## Background
Ward and theatre staff often feed two syringes or lines into one infusion, sampling or pressure line. They need a single-use, two-gang stopcock manifold with Luer ports: one inlet, two valves in series with a side port each, and one outlet. It hangs in the line or is held in the hand.

## Goals
- Each valve joins its three ways, shuts any one of them, or shuts all. Its handle shows which ways are open, and the two valves are told apart at a glance.
- As delivered, one gloved finger turns a handle with 25 N or less. The setting then stays without being held.
- The handles always keep 3 mm or more between them.
- One hand can steady the manifold while the other works a valve.
- The outlet locks to a line without the manifold being turned.
- Bubbles can be seen in the channel.
- The bore is clear to 1.6 mm throughout, and holds 0.4 ml or less between the sockets and the outlet's tip.

## Constraints
- Ports follow ISO 80369-7, with 6% tapers. Inlet and side ports are female locks: mouth 4.27 to 4.315 mm, 7.5 mm or more deep, hub under 6.73 mm, lugs 7.73 to 7.83 mm across on a right-hand, two-start helix of 5 mm lead.
- The outlet is a male lock: tip 3.925 to 3.99 mm, 7.5 mm or more long, standing 2.1 mm or more past its surrounding thread. That thread is 7.0 mm at the crests and 8.0 to 8.1 mm at the root.
- No drop falls in 30 seconds at 3 bar, and a locked joint bears a 35 N pull.
- Size is at most 85 x 40 x 20 mm, and mass at most 8 g.
- It serves at 5 to 40 °C with saline and watery drugs, and is wiped with 70% alcohol. It is sterilised once, by ethylene oxide or radiation.
- Volume is 500,000 a year. Factory cost is at most 0.60 euro, assembled and tested but not packed.

The designer's answer:

## What the loads come to
Three bar is 0.3 MPa. On a 4.3 mm socket it pushes with only 14.5 mm² x 0.3 = 4.4 N, so the 35 N pull sizes the outlet's lock. Pressure matters at the valves: the seal must press harder than 0.3 MPa all round each port, yet let one finger turn it.

## One body or two valves joined
Two single stopcocks could plug together. With the same end lengths, each is 17.7 + 26.9 = 44.6 mm long. Joined with 5.2 mm of cone overlap they make 84 mm, which only just fits, and they add a lock and a possible leak. I choose one body with both valves on a straight channel.

The handles set the pitch. Their arms reach 13.7 mm, so a 31 mm pitch leaves 31 - 27.4 = 3.6 mm between facing tips. The whole is 17.7 + 31 + 26.9 = 75.6 mm long. Both side ports face one way, 14.1 mm from the channel, and a grip plate reaches 20.7 mm the other way. The last 7 mm of the plate lies outside the arms' sweep, so fingers can stay there while a valve turns.

## Sealing port from port without rubber
O-rings above and below a plug's passages would stop leaks outward, but not from one port to the next. A rubber sleeve would do both, at the cost of another piece per valve. Instead, a soft plug is squeezed directly into a stiff bore.

The body is polycarbonate, clear and stiff. The plugs are HDPE, which is softer, so errors of size change the pressure less than they would between two stiff pieces. The seat is 7.8 mm across at the channel and opens upward by 1° a side. The plug is 0.16 mm larger. With ±0.045 mm on each, the squeeze runs from 0.07 to 0.25 mm.

HDPE relaxes. I estimate 2.7 MPa left after storage, still to be tested. Over 7.7 mm of contact, π x 7.8 x 7.7 = 189 mm², and with an oiled friction of 0.07, the torque is 2.7 x 189 x 0.07 x 3.9 = 139 N mm. At the arrow's tip, 12.3 mm out, that is 11 N. The tightest fit gives 139 x 0.25 / 0.16 = 217 N mm, or 18 N.

The same pressure stretches the barrel. Near its rim the wall is 1.1 mm, so the hoop stress is about 2.7 x 4.0 / 1.1 = 10 MPa, and about 2.4 times that just after assembly.

## Three arms that point at the open ways
A single lever could point only at the shut way, and the brief asks for the open ones. The plug has a T of passages, so I give it three arms, each over one passage and marked with a sunk arrow. An arm over a port means open. Four settings 90° apart join all three ways or shut one. At 45° all are shut, because the holes in plug and barrel then miss each other by about 8°.

The arms' undersides are 6.2 mm above the channel's axis. The collar on the outlet reaches 5.25 mm, so the blue arm passes over it with 0.95 mm to spare. Pockets under the arms leave 0.9 mm walls and a 1.4 mm roof, or 1.1 mm under the arrows. The plug is hollow above and below a 1.2 mm web, with the passages in thin tubes across it. This saves mass and keeps thick plastic from sinking away from the seal.

## Holding each plug at its height
A shoulder on the plug bears on the barrel's rim and sets the passages level with the channel. A separate clip underneath would be one more piece, so the plug's tip carries a 7.6 mm barb that snaps under a 7.2 mm ring in the bore. It catches by 0.2 mm a side, below the sealing band, with 0.3 mm of end play.

## Locking the outlet without turning the manifold
A thread fixed to the body would swing the plate, and any syringe on it, round the line. The thread therefore sits in a loose collar, which spins on the stem and slides 1.4 mm between a flange and a ridge.

Tightening draws a ring inside the collar against the ridge. The shape of that contact decides both the pull on the Luer cones and the grip against loosening. At friction 0.2 the thread takes about 1.7 N mm for each newton of pull.

- **Square face:** it takes about 0.5 N mm more. A torque of 100 N mm pulls with 45 N, but about 25 N mm undoes it.
- **12° cone:** it takes 0.2 x 2.75 / sin 12° = 2.6 N mm. The pull is 100 / 4.3 = 23 N, and about 60 N mm undoes it.
- **8° cone:** it leaves only 18 N on the Luer cones.

I take 12°, backed by a square face after 0.2 mm of travel.

The ring is 5.1 mm inside and must pass a 5.5 mm ridge once, a stretch of up to 8%. Polypropylene bears that; polycarbonate would not. The overlap is 3.3 mm², so 35 N presses with 11 MPa.

## A channel cored from both ends
Moulded cores need draft, here 0.5° a side. One core through all 67 mm, starting at 2.8 mm, would end at 1.63 mm, with almost nothing in hand. Two cores that meet in the outlet stem leave 1.86 mm at the narrowest. The mean bore of 2.22 mm over 67 mm holds 0.26 ml, and the side branches add 0.04 ml.

## A plate to hold
The plate is 1.6 mm thick, and 2 mm on its finger pad. A 40 mm rib, 7 mm high in all, stiffens it. A window beside each barrel keeps the plate from stiffening one side of the seat.

## Moulding at half a million a year
All pieces are injection moulded, and the cost aim keeps them to four.

- **Body:** it parts on the channel's axis. The barrels are crowned so that they draw both ways. The two bore cores meet at the retaining ring, so the ring is no undercut.
- **Plugs:** one tool serves both, run in white and in blue. It parts under the arms, so no parting line crosses the seal.
- **Collar:** an unscrewing core forms the thread, and the outside ribs keep the collar from turning with it. The moulding shop's cores allow a pitch of 0.3 of the diameter at most, so the root widens from 8.0 to 8.35 mm at the mouth.

Only resin, colour and medical silicone oil are bought. There are no springs, screws or glue.

## Assembly
1. Lay the body in a nest, on its barrels.
2. Oil the white plug, about 1 mg, and press it down until it snaps. Do the same with the blue one.
3. Push the collar over the male cone until it snaps behind the ridge.
4. Check the torque, and air-test each valve open and shut.
5. Leave both valves open for sterilising.
6. Store each batch until sampled handles turn with 25 N or less.

## Check against the brief
- **Flow settings, pointing and colours:** met. The all-shut setting is only about 8° wide either way, and has no click.
- **Finger force, 25 N:** to be tested; worked at 11 N, and 18 N at the tightest fit. Fresh from assembly it is about 2.4 times higher, 27 to 42 N, so the plugs relax in store before delivery. How long that takes is still to be tested.
- **Setting stays:** to be tested. Friction alone holds it, and the loosest fit gives only about 60 N mm.
- **Handle gap:** met, 3.6 mm.
- **Steadying hand:** met, by the plate.
- **Locking without turning the manifold:** met.
- **Visible bubbles:** met in the body, missed inside the two plugs, which hide about 8 mm of channel each. To be tested under the collar, where 14 mm is seen only through translucent polypropylene. A clear plug means another plastic and a seal worked out anew, so I ask the buyer: may bubbles stay hidden in the plugs, if the clear channel just past each one shows them?
- **Bore and volume:** met, 1.86 mm, or 1.75 mm with the blue plug lifted by 0.3 mm and its branch turned downstream, and about 0.3 ml. The catch's tolerances, 0.07 and 0.045 mm, can lift the plug further and leave 1.64 mm.
- **Luer sizes:** sockets (4.29 mm, 8 mm deep), hubs (6.7 mm) and lugs (7.78 mm) are met as drawn. The male cone is 7.7 mm long, but its 3.98 mm tip is only 0.01 mm under the limit, too little for moulding, so it must be drawn nearer the middle of its band. The tip stands 2.3 mm past the collar, and 2.1 mm with the brake fully home, with no slack, so the collar's mouth must sit further back. The thread's root is missed at the mouth, 8.35 against 8.1 mm; no lug touches it. The collar needs a special core, for a pitch of 2.5 / 8.1 = 0.31 of the diameter, that keeps the root within 8.1 mm; the shop must price it.
- **3 bar:** to be tested on every valve. At the loosest fit, at 5 °C and with the plug lifted, I estimate only 0.4 MPa on the weakest path.
- **35 N pull:** to be tested. The collar's catch is only 0.2 mm deep.
- **Size and mass:** met, 75.6 x 34.8 x 17.5 mm and 6.3 g.
- **Temperature, fluids and sterilising:** to be tested. I estimate local stresses of 23 to 30 MPa at the port edges. Polycarbonate is usually kept below about 14 MPa under lasting load, so a thicker barrel wall or a lighter squeeze must be worked out first. Lipids and strong solvents can crack polycarbonate, and a crack can leak blood or drug within the day. The brief asks for neither, so the label on each pack, still to be written, must bar both. Polyethylene rules out an autoclave.
- **Cost:** not costed. Four mouldings, a shared plug tool and snap assembly serve it, but resin, moulding, assembly and testing must be priced against the 0.60 euro before release.

I haven't yet put the collar's new core and shorter mouth, the smaller tip or the barrels' lower stress into the model below. These hold up its release, and the plugs wait for the buyer's answer.

design.py (build123d, millimetres) builds the pieces and their assembly, and ends with product, the parts list, where each made piece names the folder of its shop programs. Its other words: bodies: what moves as one, the first standing still; joins: how the copies of a body hold; joints: a tree, each at 0 in the pose drawn; holds_by: the pair that keeps a setting, or hand, or load; stops: copies that meet at the end of a range; order: each copy with the way it comes from, and how far; show: about six seconds of the product at work; stands: false if it is held, hung or bolted down; yearly: how many are made in a year; spec: the ratings, loads, sizes and flows of such a product; tolerances: datums, sizes and fits that matter, by piece.

FILE: design.py
"""Two-gang stopcock manifold: three female Luer locks, and a male Luer with a spinning lock collar."""
from math import radians, tan

from build123d import *


DRAFT, CORE_DRAFT = 1, 0.5
SLOPE, CORE_SLOPE = tan(radians(DRAFT)), tan(radians(CORE_DRAFT))
EDGE, ROOT, BREAK = 0.4, 0.3, 0.2  # outside radii, inside radii and small chamfers
PLAY, RUNNING, END_PLAY = 0.3, 0.2, 0.3  # on a free diameter, on a guiding one, and behind the plug's barb

# Luer lock faces to ISO 80369-7: 6% cones, and a right-hand thread of two starts
LUER_SLOPE = 0.06 / 2
SOCKET_D, SOCKET_DEPTH = 4.29, 8
TIP_D, CONE_L = 3.98, 7.7
LUG_D, LUG_ROOT_D, LUG_BAND = 7.78, 6.7, 1.9
LUG_FOOT, LUG_FLANK, LUG_ANGLE = 1.2, 25, 160
THREAD_PITCH, THREAD_STARTS = 2.5, 2
THREAD_D = 8  # the root of the collar's thread, at its floor; the crests are 7.0 throughout
THREAD_MOUTH_D = 8.35  # the root, which no lug touches, widens to what the unscrewing core needs for this pitch
LEAD = THREAD_PITCH * THREAD_STARTS

# Body: the origin is on the main channel, midway between the valves
VALVE_PITCH = 31
VALVES = (-VALVE_PITCH / 2, VALVE_PITCH / 2)
INLET_L, SIDE_L, OUTLET_L = 17.7, 14.1, 26.9  # from a valve's axis
INLET_X, TIP_X = VALVES[0] - INLET_L, VALVES[1] + OUTLET_L
HUB_D, INLET_ROOT_D, TUBE_D, BARREL_D = 6, 5.5, 4.9, 10.4
MAIN_BORE, SIDE_BORE, TIP_BORE = 2.8, 2.4, 2.1  # at their wide ends
WAIST_X = (INLET_X + SOCKET_DEPTH + EDGE + TIP_X) / 2 + (MAIN_BORE - TIP_BORE) / (4 * CORE_SLOPE)  # where the end cores meet
BARREL_UP, BARREL_DOWN, BARREL_CROWN_R = 5, 6.5, 120
SEAT_D, SEAT_DOWN = 7.8, 3.4  # conical valve seat
RING_D, RING_TOP, RING_DOWN = 7.2, 4, 4.6  # ring that retains the plug
FLANGE_D, FLANGE_T, FLANGE_X = 6.7, 1, VALVES[1] + 8.2
RIDGE_D, RIDGE_LAND, RIDGE_RAMP = 5.5, 0.5, 2  # ridge that retains the collar
RIDGE_X = TIP_X - CONE_L - RIDGE_RAMP - RIDGE_LAND
JOURNAL_L = 2  # as thick as the ridge: it guides the collar's rear end
PLATE_W, PLATE_H, PLATE_ANGLE, PLATE_R = 51.4, 20.7, 60, 5
PLATE_T, PAD_T = 1.6, 2
PAD_BORDER = 1.2
WINDOW_R, WINDOW_SWEEP_R, WINDOW_SWEEP = 6.8, 10, 70
RIB_L, RIB_W, RIB_Y, RIB_CROWN = 40, 1.4, 7.9, 0.5
RIB_H = 3.5  # each way from the plate's middle

# Handle plug: the origin is where its passages cross
ARM_L, ARM_W, HANDLE_D, RECESS_D = 13.7, 2.9, 10.2, 5.6
ARM_ANGLES = (0, 180, 270)
BLEND_FRONT, BLEND_BACK = 7.5, 5
SHOULDER_D, ARM_UNDER, HANDLE_TOP = 9.6, 6.2, 11
ARM_WALL, ARM_ROOF = 0.9, 1.4  # round the pocket under each arm
ARROW_TAIL, ARROW_NECK, ARROW_TIP = 7.4, 9.5, 12.3
ARROW_SHAFT, ARROW_HEAD, ARROW_DEPTH = 1, 1.6, 0.3
SQUEEZE = 0.16  # on the diameter: it seals and keeps the setting
BAND, PARTED_BAND = 0.045, 0.07  # plus or minus, where plug and barrel seal or snap: in one mould half, and across the parting
PASSAGE_D, BRANCH_D, PASSAGE_WALL, WEB_T = 2.2, 2.1, 0.9, 1.2
BARB_D, BARB_LAND, NOSE_D, PLUG_DOWN, HOLLOW_D = 7.6, 0.4, 6.7, 6.3, 5
NECK_Z = (-RING_DOWN - END_PLAY, PLAY - SEAT_DOWN)  # from the barb up to the sealing cone

# Lock collar: the origin is on its rear face
COLLAR_D, COLLAR_L, COLLAR_SETBACK = 9.9, 14, 2.3
GRIP_D, GRIP_L, GRIP_W, GRIP_BEVEL, GRIP_RIBS = 10.5, 9, 0.9, 0.5, 20
THREAD_L = 6.6  # from the mouth to the floor; the thread is moulded, and drawn plain
LIP_D, LIP_LAND, LIP_RAMP = TUBE_D + RUNNING, 0.8, 1  # a full ring that runs on the stem and catches behind the ridge
BRAKE_ANGLE, BRAKE_RUN = 12, 0.2  # a cone before the lip: tightening draws it onto the ridge, this far at most
COLLAR_X = TIP_X - COLLAR_SETBACK - COLLAR_L
CATCH_Z = RIDGE_X - BRAKE_RUN - COLLAR_X  # the lip's square face
COLLAR_SLIDE = COLLAR_X - FLANGE_X - FLANGE_T  # back to the flange

# Each port's frame stands on its mouth, with z pointing in
PORTS = [Plane((INLET_X, 0, 0), x_dir=(0, 1, 0), z_dir=(1, 0, 0)),
         *[Plane((x, -SIDE_L, 0), x_dir=(1, 0, 0), z_dir=(0, 1, 0)) for x in VALVES]]
OUTLET = Plane((TIP_X, 0, 0), x_dir=(0, 1, 0), z_dir=(-1, 0, 0))
STANDING = (Align.CENTER, Align.CENTER, Align.MIN)


def turned(*outline):
    """A solid of revolution about z, from (radius, z) corners."""
    with BuildPart() as solid:
        with BuildSketch(Plane.XZ):
            Polygon(*outline, align=None)
        revolve(axis=Axis.Z)
    return solid.part


def taper(d, start, end, slope=CORE_SLOPE):
    """A cone along z that is d across at start, and narrows toward end."""
    return turned((0, start), (d / 2, start), (d / 2 - abs(end - start) * slope, end), (0, end))


def seat_r(z):
    return SEAT_D / 2 + z * SLOPE


def luer_lugs():
    """Two short thread starts on a band at the mouth of a female Luer lock."""
    root, crest, rise = (LUG_ROOT_D - BREAK) / 2, LUG_D / 2, LEAD * LUG_ANGLE / 360
    start = (LUG_BAND - rise) / 2

    def section(inner, outer, z):
        flank = [(r, LUG_FOOT / 2 - (r - LUG_ROOT_D / 2) * tan(radians(LUG_FLANK))) for r in (inner, outer)]
        return [(r, z - half) for r, half in flank] + [(r, z + half) for r, half in flank[::-1]]

    with BuildPart() as lug:
        with BuildLine() as path:
            Helix(LEAD, rise, root, center=(0, 0, start))
        with BuildSketch(Plane.XZ):
            Polygon(*section(root, crest, start), align=None)
        sweep(path=path.line, is_frenet=True)
        Cylinder(LUG_D, LUG_BAND, align=STANDING, mode=Mode.INTERSECT)
        # The flanks are relieved in the line of draw, from the parting plane through the lug's middle
        with BuildSketch(Plane.XZ.rotated((0, 0, LUG_ANGLE / 2))):
            Polygon(*section(0, crest + BREAK, LUG_BAND / 2), align=None)
        extrude(amount=crest, both=True, taper=DRAFT, mode=Mode.INTERSECT)
    with BuildPart() as band:
        Cylinder(LUG_ROOT_D / 2, LUG_BAND, rotation=(0, 0, 90), align=STANDING)
        with PolarLocations(0, THREAD_STARTS, start_angle=-LUG_ANGLE / 2):
            add(lug.part)
    return band.part


def port_bore(d, length):
    """A female Luer cone that steps down to a channel, which narrows inward."""
    mouth, step = SOCKET_D / 2, SOCKET_DEPTH + EDGE
    return turned((0, 0), (mouth + BREAK / 2, 0), (mouth - BREAK * LUER_SLOPE, BREAK), (mouth - SOCKET_DEPTH * LUER_SLOPE, SOCKET_DEPTH),
                  (d / 2, step), (d / 2 - (length - step) * CORE_SLOPE, length), (0, length))


def channels():
    """The inlet with the main channel, the two side ports, which end inside the barrels, and the outlet."""
    side = port_bore(SIDE_BORE, SIDE_L - SEAT_D / 2 + 1)
    return [PORTS[0] * port_bore(MAIN_BORE, WAIST_X - INLET_X), PORTS[1] * side, PORTS[2] * side,
            OUTLET * taper(TIP_BORE, 0, TIP_X - WAIST_X)]


def barrel():
    """A valve barrel's outside, crowned so that it draws both ways."""
    with BuildPart() as solid:
        with BuildSketch(Plane.YZ):
            with BuildLine():
                side = ThreePointArc(*[(BARREL_D / 2 - z * z / (2 * BARREL_CROWN_R), z) for z in (-BARREL_DOWN, 0, BARREL_UP)])
                Polyline(side @ 1, (0, BARREL_UP), (0, -BARREL_DOWN), side @ 0)
            make_face()
        revolve(axis=Axis.Z)
    return solid.part


def barrel_bore():
    """Lead-in, valve seat, retaining ring, and room for the plug's barb."""
    mouth = seat_r(BARREL_UP)
    return turned((0, BARREL_UP), (mouth + BREAK, BARREL_UP), (seat_r(BARREL_UP - EDGE), BARREL_UP - EDGE),
                  (seat_r(-SEAT_DOWN), -SEAT_DOWN), (RING_D / 2, -RING_TOP), (RING_D / 2, -RING_DOWN),
                  ((BARB_D + PLAY) / 2, -RING_DOWN), (mouth, -BARREL_DOWN), (0, -BARREL_DOWN))


def body_blank():
    """The body's outside."""
    with BuildPart() as blank:
        # Grip plate, with a window round each barrel
        with BuildSketch() as plate:
            Trapezoid(PLATE_W, PLATE_H, PLATE_ANGLE, align=(Align.CENTER, Align.MIN))
            outline = fillet(plate.vertices().group_by(Axis.Y)[-1], PLATE_R)
            with BuildSketch(mode=Mode.PRIVATE) as window:
                with BuildLine():
                    outer = CenterArc((VALVES[1], 0), WINDOW_R, 0, 90)
                    inner = JernArc(outer @ 1, outer % 1, WINDOW_SWEEP_R, WINDOW_SWEEP)
                    Polyline(inner @ 1, ((inner @ 1).X, 0), outer @ 0)
                make_face()
            add([window.sketch, window.sketch.mirror(Plane.YZ)], mode=Mode.SUBTRACT)
        extrude(amount=PLATE_T / 2, both=True)
        fillet(blank.edges().filter_by(lambda e: abs(e.center().Z) > EDGE and e.center().Y > EDGE), EDGE)
        # Stiffening rib, on a foot that is flush with the plate
        with BuildSketch():
            with Locations((0, RIB_Y)):
                SlotOverall(RIB_L + EDGE + ROOT, RIB_W + EDGE + ROOT)
        extrude(amount=PLATE_T / 2, both=True)
        with BuildSketch():
            with Locations((0, RIB_Y)):
                SlotOverall(RIB_L, RIB_W)
        extrude(amount=RIB_H, both=True, taper=DRAFT)
        fillet([edge for side in blank.faces().filter_by(Plane.XY) for wire in side.inner_wires() for edge in wire.edges()], ROOT)
        crowns = blank.faces().sort_by(Axis.Z)
        fillet(crowns[0].edges() + crowns[-1].edges(), RIB_CROWN)
        # Raised finger pad
        with BuildSketch():
            add(outline)
            offset(amount=-PAD_BORDER)
            split(bisect_by=Plane.ZX.offset(RIB_Y))
        extrude(amount=PAD_T / 2, both=True)
        # Main tube, flange, stem with its journal and ridge, and male Luer cone
        tube, ridge, flange = TUBE_D / 2, RIDGE_D / 2, FLANGE_D / 2
        with BuildSketch() as stem:
            Polygon((VALVES[0], 0), (VALVES[0], tube), (FLANGE_X, tube), (FLANGE_X, flange), (FLANGE_X + FLANGE_T, flange),
                    (FLANGE_X + FLANGE_T, tube), (COLLAR_X, tube), (COLLAR_X + EDGE, ridge), (COLLAR_X + JOURNAL_L, ridge),
                    (COLLAR_X + JOURNAL_L + EDGE, tube), (RIDGE_X, tube), (RIDGE_X, ridge), (RIDGE_X + RIDGE_LAND, ridge),
                    (TIP_X - CONE_L, TIP_D / 2 + CONE_L * LUER_SLOPE), (TIP_X, TIP_D / 2), (TIP_X, 0), align=None)
            corners = stem.vertices()
            fillet([*corners.group_by(Axis.Y)[-1], corners.group_by(Axis.X)[-1].sort_by(Axis.Y)[-1]], BREAK)
            fillet(stem.vertices().filter_by(lambda v: VALVES[1] < v.X < RIDGE_X - EDGE and v.Y < tube + BREAK), ROOT)
        revolve(axis=Axis.X)
        # Blend between plate and tube
        fillet(blank.edges().filter_by(Axis.X).filter_by(lambda e: abs(e.center().X) < EDGE and 0 < e.center().Y < tube), ROOT)
        # Female hubs and their lugs
        lugs = luer_lugs()
        for port, length, root in zip(PORTS, (INLET_L, SIDE_L, SIDE_L), (INLET_ROOT_D, HUB_D, HUB_D)):
            add(port * turned((0, LUG_BAND), (HUB_D / 2, LUG_BAND), (root / 2, length - SEAT_D / 4), (0, length - SEAT_D / 4)))
            add(port * lugs)
        # Barrels, blended into the tubes
        tubes = blank.part
        with Locations(*[(x, 0) for x in VALVES]):
            barrels = add(barrel())
        fillet(new_edges(tubes, barrels, combined=blank.part), ROOT)
    return blank.part


def make_body():
    with BuildPart() as body:
        add(body_blank())
        with Locations(*[(x, 0) for x in VALVES]):
            add(barrel_bore(), mode=Mode.SUBTRACT)
        add(channels(), mode=Mode.SUBTRACT)
    return body.part


def plug_blank():
    """The handle plug's outside."""
    neck, (barb_z, cone_z) = (RING_D - PLAY) / 2, NECK_Z
    with BuildPart() as blank:
        # Three arms, blended into the hub
        with BuildSketch(Plane.XY.offset(ARM_UNDER)) as arms:
            SlotOverall(2 * ARM_L, ARM_W)
            with Locations((0, (ARM_W / 2 - ARM_L) / 2)):
                SlotOverall(ARM_L + ARM_W / 2, ARM_W, rotation=90)
            fillet(arms.vertices().sort_by_distance((0, -ARM_W, 0))[:2], BLEND_FRONT)
            Circle(HANDLE_D / 2)
            fillet(arms.vertices().filter_by(lambda v: v.Y > 0 and ARM_W < abs(v.X) < HANDLE_D / 2), BLEND_BACK)
        extrude(amount=HANDLE_TOP - ARM_UNDER, taper=DRAFT)
        fillet(blank.faces().sort_by(Axis.Z)[-1].edges(), EDGE)
        # Pockets under the arms keep the walls even
        with BuildSketch(Plane.XY.offset(ARM_UNDER)):
            add(arms.sketch_local)
            offset(amount=-ARM_WALL)
            Circle(HANDLE_D / 2, mode=Mode.SUBTRACT)
        extrude(amount=HANDLE_TOP - ARM_ROOF - ARM_UNDER, taper=CORE_DRAFT, mode=Mode.SUBTRACT)
        fillet(blank.edges(Select.LAST).filter_by(lambda e: ARM_UNDER + ROOT < e.center().Z < HANDLE_TOP - ARM_WALL), ROOT)
        # A sunk arrow over each passage
        with BuildSketch(Plane.XY.offset(HANDLE_TOP)):
            half = [(ARROW_TAIL, ARROW_SHAFT / 2), (ARROW_NECK, ARROW_SHAFT / 2), (ARROW_NECK, ARROW_HEAD / 2)]
            for angle in ARM_ANGLES:
                Polygon(*[(x, -y) for x, y in half], (ARROW_TIP, 0), *half[::-1], align=None, rotation=angle)
        extrude(amount=-ARROW_DEPTH, mode=Mode.SUBTRACT)
        # Shoulder, sealing cone, neck and barb
        add(turned((0, ARM_UNDER), (SHOULDER_D / 2 + BREAK / 2, ARM_UNDER), (SHOULDER_D / 2, BARREL_UP),
                   (seat_r(BARREL_UP) + SQUEEZE / 2, BARREL_UP), (seat_r(cone_z) + SQUEEZE / 2, cone_z),
                   (neck, PLAY - RING_TOP), (neck, barb_z), (BARB_D / 2, barb_z), (BARB_D / 2, barb_z - BARB_LAND),
                   (NOSE_D / 2, -PLUG_DOWN), (0, -PLUG_DOWN)))
    return blank.part


def plug_hollows():
    """The dry hollows above and below the web, on which the T's tubes stand out."""
    with BuildPart() as hollows:
        add([taper(RECESS_D, HANDLE_TOP, WEB_T / 2), taper(HOLLOW_D, -PLUG_DOWN, -WEB_T / 2)])
        Cylinder(PASSAGE_D / 2 + PASSAGE_WALL, SEAT_D, rotation=(0, 90, 0), mode=Mode.SUBTRACT)
        Cylinder(BRANCH_D / 2 + PASSAGE_WALL, SEAT_D, rotation=(90, 0, 0), align=STANDING, mode=Mode.SUBTRACT)
    return hollows.part


def passages():
    """The T, one passage under each arm: the two halves of the cross bore, then the branch."""
    return [Rot(0, 0, angle) * Rot(0, 90, 0) * taper(d, BARREL_D / 2, 0)
            for angle, d in zip(ARM_ANGLES, (PASSAGE_D, PASSAGE_D, BRANCH_D))]


def make_plug():
    with BuildPart() as plug:
        add(plug_blank())
        add([plug_hollows(), *passages()], mode=Mode.SUBTRACT)
    return plug.part


def collar_bore():
    """From the rear: guide bore, lead-in, lip, brake cone, and the Luer lock thread's room."""
    guide, lip, root = (RIDGE_D + RUNNING) / 2, LIP_D / 2, THREAD_MOUTH_D / 2
    lead_in, floor, brake = CATCH_Z - LIP_LAND - LIP_RAMP, COLLAR_L - THREAD_L, tan(radians(BRAKE_ANGLE))
    catch = RIDGE_D / 2 - BRAKE_RUN * brake
    with BuildPart() as bore:
        with BuildSketch(Plane.XZ) as outline:
            Polygon((0, 0), (guide + lead_in * CORE_SLOPE, 0), (guide, lead_in), (lip, CATCH_Z - LIP_LAND), (lip, CATCH_Z),
                    (catch, CATCH_Z), (catch + (floor - CATCH_Z) * brake, floor), (THREAD_D / 2, floor),
                    (root, COLLAR_L - BREAK), (root + BREAK / 2, COLLAR_L), (0, COLLAR_L), align=None)
            fillet(outline.vertices().sort_by_distance((root, floor, 0))[0], EDGE)
        revolve(axis=Axis.Z)
    return bore.part


def collar_blank():
    """The lock collar's outside, which narrows toward the mouth."""
    r = COLLAR_D / 2
    rear, front = (r + (GRIP_L - z) * CORE_SLOPE for z in (GRIP_BEVEL, COLLAR_L))
    with BuildPart() as blank:
        # Grip ribs, bevelled in front; they also hold it while the core unscrews
        with BuildSketch(Plane.XY.offset(GRIP_BEVEL)):
            with PolarLocations((GRIP_D - GRIP_W) / 2, GRIP_RIBS):
                Circle(GRIP_W / 2)
        extrude(amount=GRIP_L, taper=CORE_DRAFT)
        add(taper(COLLAR_D + 2 * GRIP_L, 0, GRIP_L + GRIP_BEVEL, slope=1), mode=Mode.INTERSECT)
        add(turned((0, 0), (rear - EDGE, 0), (rear, GRIP_BEVEL), (front, COLLAR_L - BREAK), (front - BREAK, COLLAR_L), (0, COLLAR_L)))
    return blank.part


def make_collar():
    with BuildPart() as collar:
        add(collar_blank())
        add(collar_bore(), mode=Mode.SUBTRACT)
    return collar.part


AXIS_Z = BARREL_DOWN  # it lies on its barrels

if __name__ == "__main__":
    plug = make_plug()
    assembly = Compound(children=[
        Location((0, 0, AXIS_Z)) * make_body(),  # Body-1
        Location((VALVES[0], 0, AXIS_Z)) * plug,  # White handle plug-1
        Location((VALVES[1], 0, AXIS_Z)) * plug,  # Blue handle plug-1
        Location((COLLAR_X, 0, AXIS_Z), (0, 90, 0)) * make_collar(),  # Lock collar-1
    ])

BODY, WHITE, BLUE, COLLAR = "Body-1", "White handle plug-1", "Blue handle plug-1", "Lock collar-1"
TAPS = [("white valve", WHITE, VALVES[0]), ("blue valve", BLUE, VALVES[1])]
AT_INLET, AT_OUTLET = [INLET_X + 1, 0, AXIS_Z], [TIP_X - 1, 0, AXIS_Z]
AT_SIDE = [[x, 1 - SIDE_L, AXIS_Z] for x in VALVES]
AT_PLATE, AT_GRIP = [0, (RIB_Y + PLATE_H) / 2, AXIS_Z + PAD_T / 2], [COLLAR_X + GRIP_L / 2, -GRIP_D / 2, AXIS_Z]
TEST_BAR, CLEAR_BORE, OIL = 3, 1.8, "silicone oil"
WEDGE = [[0, 0], [4.9, 0.5], [5.2, 27]]  # mm, N; the hand sets the last value
LOCK = [[0, 1], [140, 3], [180, 100]]  # degrees, N mm; the hand sets the last value
PUSHED_IN = 4  # mm of the outlet's cone in a hub, when its lugs meet the thread of the drawn-back collar
CLOSING = (SOCKET_D - TIP_D) / (2 * LUER_SLOPE) - PUSHED_IN  # mm more, until the cones touch
COLLAR_BACK, COLLAR_FREE = (round(way / LEAD * 360) for way in (CLOSING, CLOSING + COLLAR_SLIDE))  # degrees: at the flange, at the ridge
COLLAR_TIGHT = COLLAR_FREE + 25
COLLAR_THREAD = {"male": False, "d": THREAD_MOUTH_D, "pitch": THREAD_PITCH, "starts": THREAD_STARTS,
                 "from": [0, 0, COLLAR_L - BREAK], "to": [0, 0, COLLAR_L - THREAD_L + EDGE]}
RIM_R, CATCH_R = (SEAT_D + SHOULDER_D) / 4, (RING_D + BARB_D) / 4  # where the shoulder meets the rim, and the barb the ring


def valve_bands(axes, rounds, catch_z, catch_band):
    """Close sizes about each axis: the (radius, z) of seal and snap, and the catch's depth under the rim."""
    return {"datums": [[axes[0], RIM_R, BARREL_UP]],
            "features": [*[{"at": [x, r, z], "size": [-BAND, BAND]} for x in axes for r, z in rounds],
                         *[{"at": [x, CATCH_R, catch_z], "place": catch_band} for x in axes]]}


BODY_BANDS = valve_bands(VALVES, [(seat_r(0), 0), (RING_D / 2, -(RING_TOP + RING_DOWN) / 2)], -RING_DOWN, PARTED_BAND)
PLUG_BANDS = valve_bands([0], [(seat_r(0) + SQUEEZE / 2, 0), (BARB_D / 2, NECK_Z[0] - BARB_LAND / 2)], NECK_Z[0], BAND)

product = {
    "name": "Two-gang stopcock manifold",
    "yearly": 500000,
    "pieces": {
        "Body": {"folder": "body", "material": "PC", "finish": "clear #dfc0e8 plastic"},
        "White handle plug": {"folder": "plug", "material": "HDPE", "finish": "white plastic"},
        "Blue handle plug": {"folder": "plug", "material": "HDPE", "finish": "#0f7fcb plastic"},
        "Lock collar": {"folder": "collar", "material": "PP medical", "finish": "clear", "threads": [COLLAR_THREAD]},
    },
    "bodies": {"body": [BODY], "white valve": [WHITE], "blue valve": [BLUE], "collar": [COLLAR]},
    # Each snap only keeps its piece from coming off: plugs and collar still move on their joints
    "joins": [[WHITE, BODY, "snap"], [BLUE, BODY, "snap"], [COLLAR, BODY, "snap"]],
    "joints": [
        # Clockwise: 0 joins all three ways, 90 shuts downstream, 180 the side port, 270 upstream, and 45 all
        # Each plug runs in a film of silicone oil, which is not drawn
        *[{"name": name, "type": "hinge", "on": "body", "moves": name, "at": [x, 0, AXIS_Z], "axis": [0, 0, -1],
           "holds_by": [copy, BODY]} for name, copy, x in TAPS],
        # The collar spins and slides freely; only a mate's lugs hold it
        {"name": "collar", "type": "turn-slide", "on": "body", "moves": "collar", "at": [COLLAR_X, 0, AXIS_Z], "axis": [1, 0, 0],
         "range": {"slide": [-COLLAR_SLIDE, 0]}, "holds_by": "hand"},
    ],
    "stops": [{"joint": "collar.slide", "at": end, "between": [COLLAR, BODY]} for end in (-COLLAR_SLIDE, 0)],
    "order": [
        {"put": [BODY]},
        *[{"put": [copy], "from": [0, 0, 1], "travel": 15, "lubricant": f"1 mg of medical {OIL} on the cone"} for copy in (WHITE, BLUE)],
        {"put": [COLLAR], "from": [1, 0, 0], "travel": 20},
    ],
    "show": [
        {"move": {"collar.slide": -COLLAR_SLIDE}, "seconds": 0.4},
        {"move": {"collar.slide": 0, "collar.turn": 360}, "seconds": 1.2},
        {"move": {"white valve": 180}, "seconds": 1},
        {"move": {"blue valve": 180}, "seconds": 1},
        {"move": {"white valve": 270}, "seconds": 0.7},
        {"move": {"blue valve": 270}, "seconds": 0.7},
        {"move": {"white valve": 360, "blue valve": 360}, "seconds": 1},
    ],
    "tolerances": {"Body": BODY_BANDS, "White handle plug": PLUG_BANDS, "Blue handle plug": PLUG_BANDS},
    "stands": False,  # it is held by its plate, or hangs in the line
    "spec": {
        "size": [TIP_X - INLET_X, PLATE_H + SIDE_L, None], "grams": 6.3, "bar": TEST_BAR, "range_c": [5, 40],
        "mates": [[BODY, "luer female lock"], [BODY, "luer male lock"]],
        "wetted": [BODY, WHITE, BLUE], "meets": ["water", "ethanol", OIL],  # saline and drugs inside, 70% alcohol as a wipe
        "flows": [{"of": "water", "bar": TEST_BAR, "bore": CLEAR_BORE, "in": start, "out": AT_OUTLET,
                   "open": {"white valve": opened[0], "blue valve": opened[1]}, "shut": {"white valve": shut[0], "blue valve": shut[1]}}
                  for start, opened, shut in [(AT_INLET, (180, 180), (180, 90)), (AT_INLET, (0, 0), (45, 0)),
                                              (AT_SIDE[0], (270, 180), (180, 180)), (AT_SIDE[1], (0, 270), (0, 180))]],
        "loads": [{"in": BODY, "bar": TEST_BAR}, {"on": COLLAR, "newtons": 35, "way": [1, 0, 0]}],
        # No mate is drawn: in the acts with a mate the hand grips the syringe, line or hub, and holds the body
        "acts": [
            {"act": "lift", "mate": "bench", "grip": BODY, "at": AT_PLATE, "by": ["weight"],
             "curve": [[0, 0.062], [50, 0.062]], "source": "worked"},
            {"act": "luer slip: push a syringe into a side port", "mate": "luer male", "grip": BODY, "at": AT_SIDE[0], "hold": BODY,
             "by": ["taper"], "curve": WEDGE, "source": "worked"},
            {"act": "luer lock: screw a line onto the inlet", "mate": "luer male lock", "grip": BODY, "at": AT_INLET, "hold": BODY,
             "by": ["taper", "thread"], "curve": LOCK, "source": "worked"},
            *[{"act": f"turn the {name} one step", "joint": name, "from": 0, "to": 90, "grip": copy, "hold": BODY,
               "at": [x, -ARROW_TIP, AXIS_Z + (ARM_UNDER + HANDLE_TOP) / 2], "by": [[copy, BODY], f"{OIL} film"],
               "curve": [[0, 0], [2, 140], [8, 100], [90, 100]], "source": "worked"} for name, copy, x in TAPS],
            {"act": "slide the collar back", "joint": "collar.slide", "from": 0, "to": -COLLAR_SLIDE, "grip": COLLAR, "at": AT_GRIP,
             "hold": BODY, "by": [[COLLAR, BODY]], "curve": [[0, 0.01], [-COLLAR_SLIDE, 0.01]], "source": "worked"},
            {"act": "push the outlet into a hub, as far as the collar lets it", "mate": "luer female", "grip": BODY,
             "at": AT_OUTLET, "hold": BODY, "by": ["the cones, still loose"], "curve": [[0, 0], [PUSHED_IN, 0.5]], "source": "worked"},
            # On the hub's lugs, the free part of this turn takes up the collar's slide and closes the cones
            {"act": "luer lock: screw the collar onto the hub", "joint": "collar.turn", "from": 0, "to": COLLAR_TIGHT, "grip": COLLAR,
             "at": AT_GRIP, "hold": BODY, "by": [[COLLAR, BODY], "the hub's lugs and taper"],
             "curve": [[0, 1], [COLLAR_FREE, 3], [COLLAR_TIGHT, 100]], "source": "worked"},
            # Unscrewing frees the brake cone; then the collar backs onto the flange and jacks the hub off
            {"act": "luer lock: unscrew the collar", "joint": "collar.turn", "from": COLLAR_TIGHT, "to": 0, "grip": COLLAR,
             "at": AT_GRIP, "hold": BODY, "by": [[COLLAR, BODY], "the hub's lugs and taper"],
             "curve": [[COLLAR_TIGHT, 60], [COLLAR_FREE, 3], [COLLAR_BACK, 3], [COLLAR_BACK - 5, 40], [COLLAR_BACK - 10, 1], [0, 1]],
             "source": "worked"},
        ],
    },
}
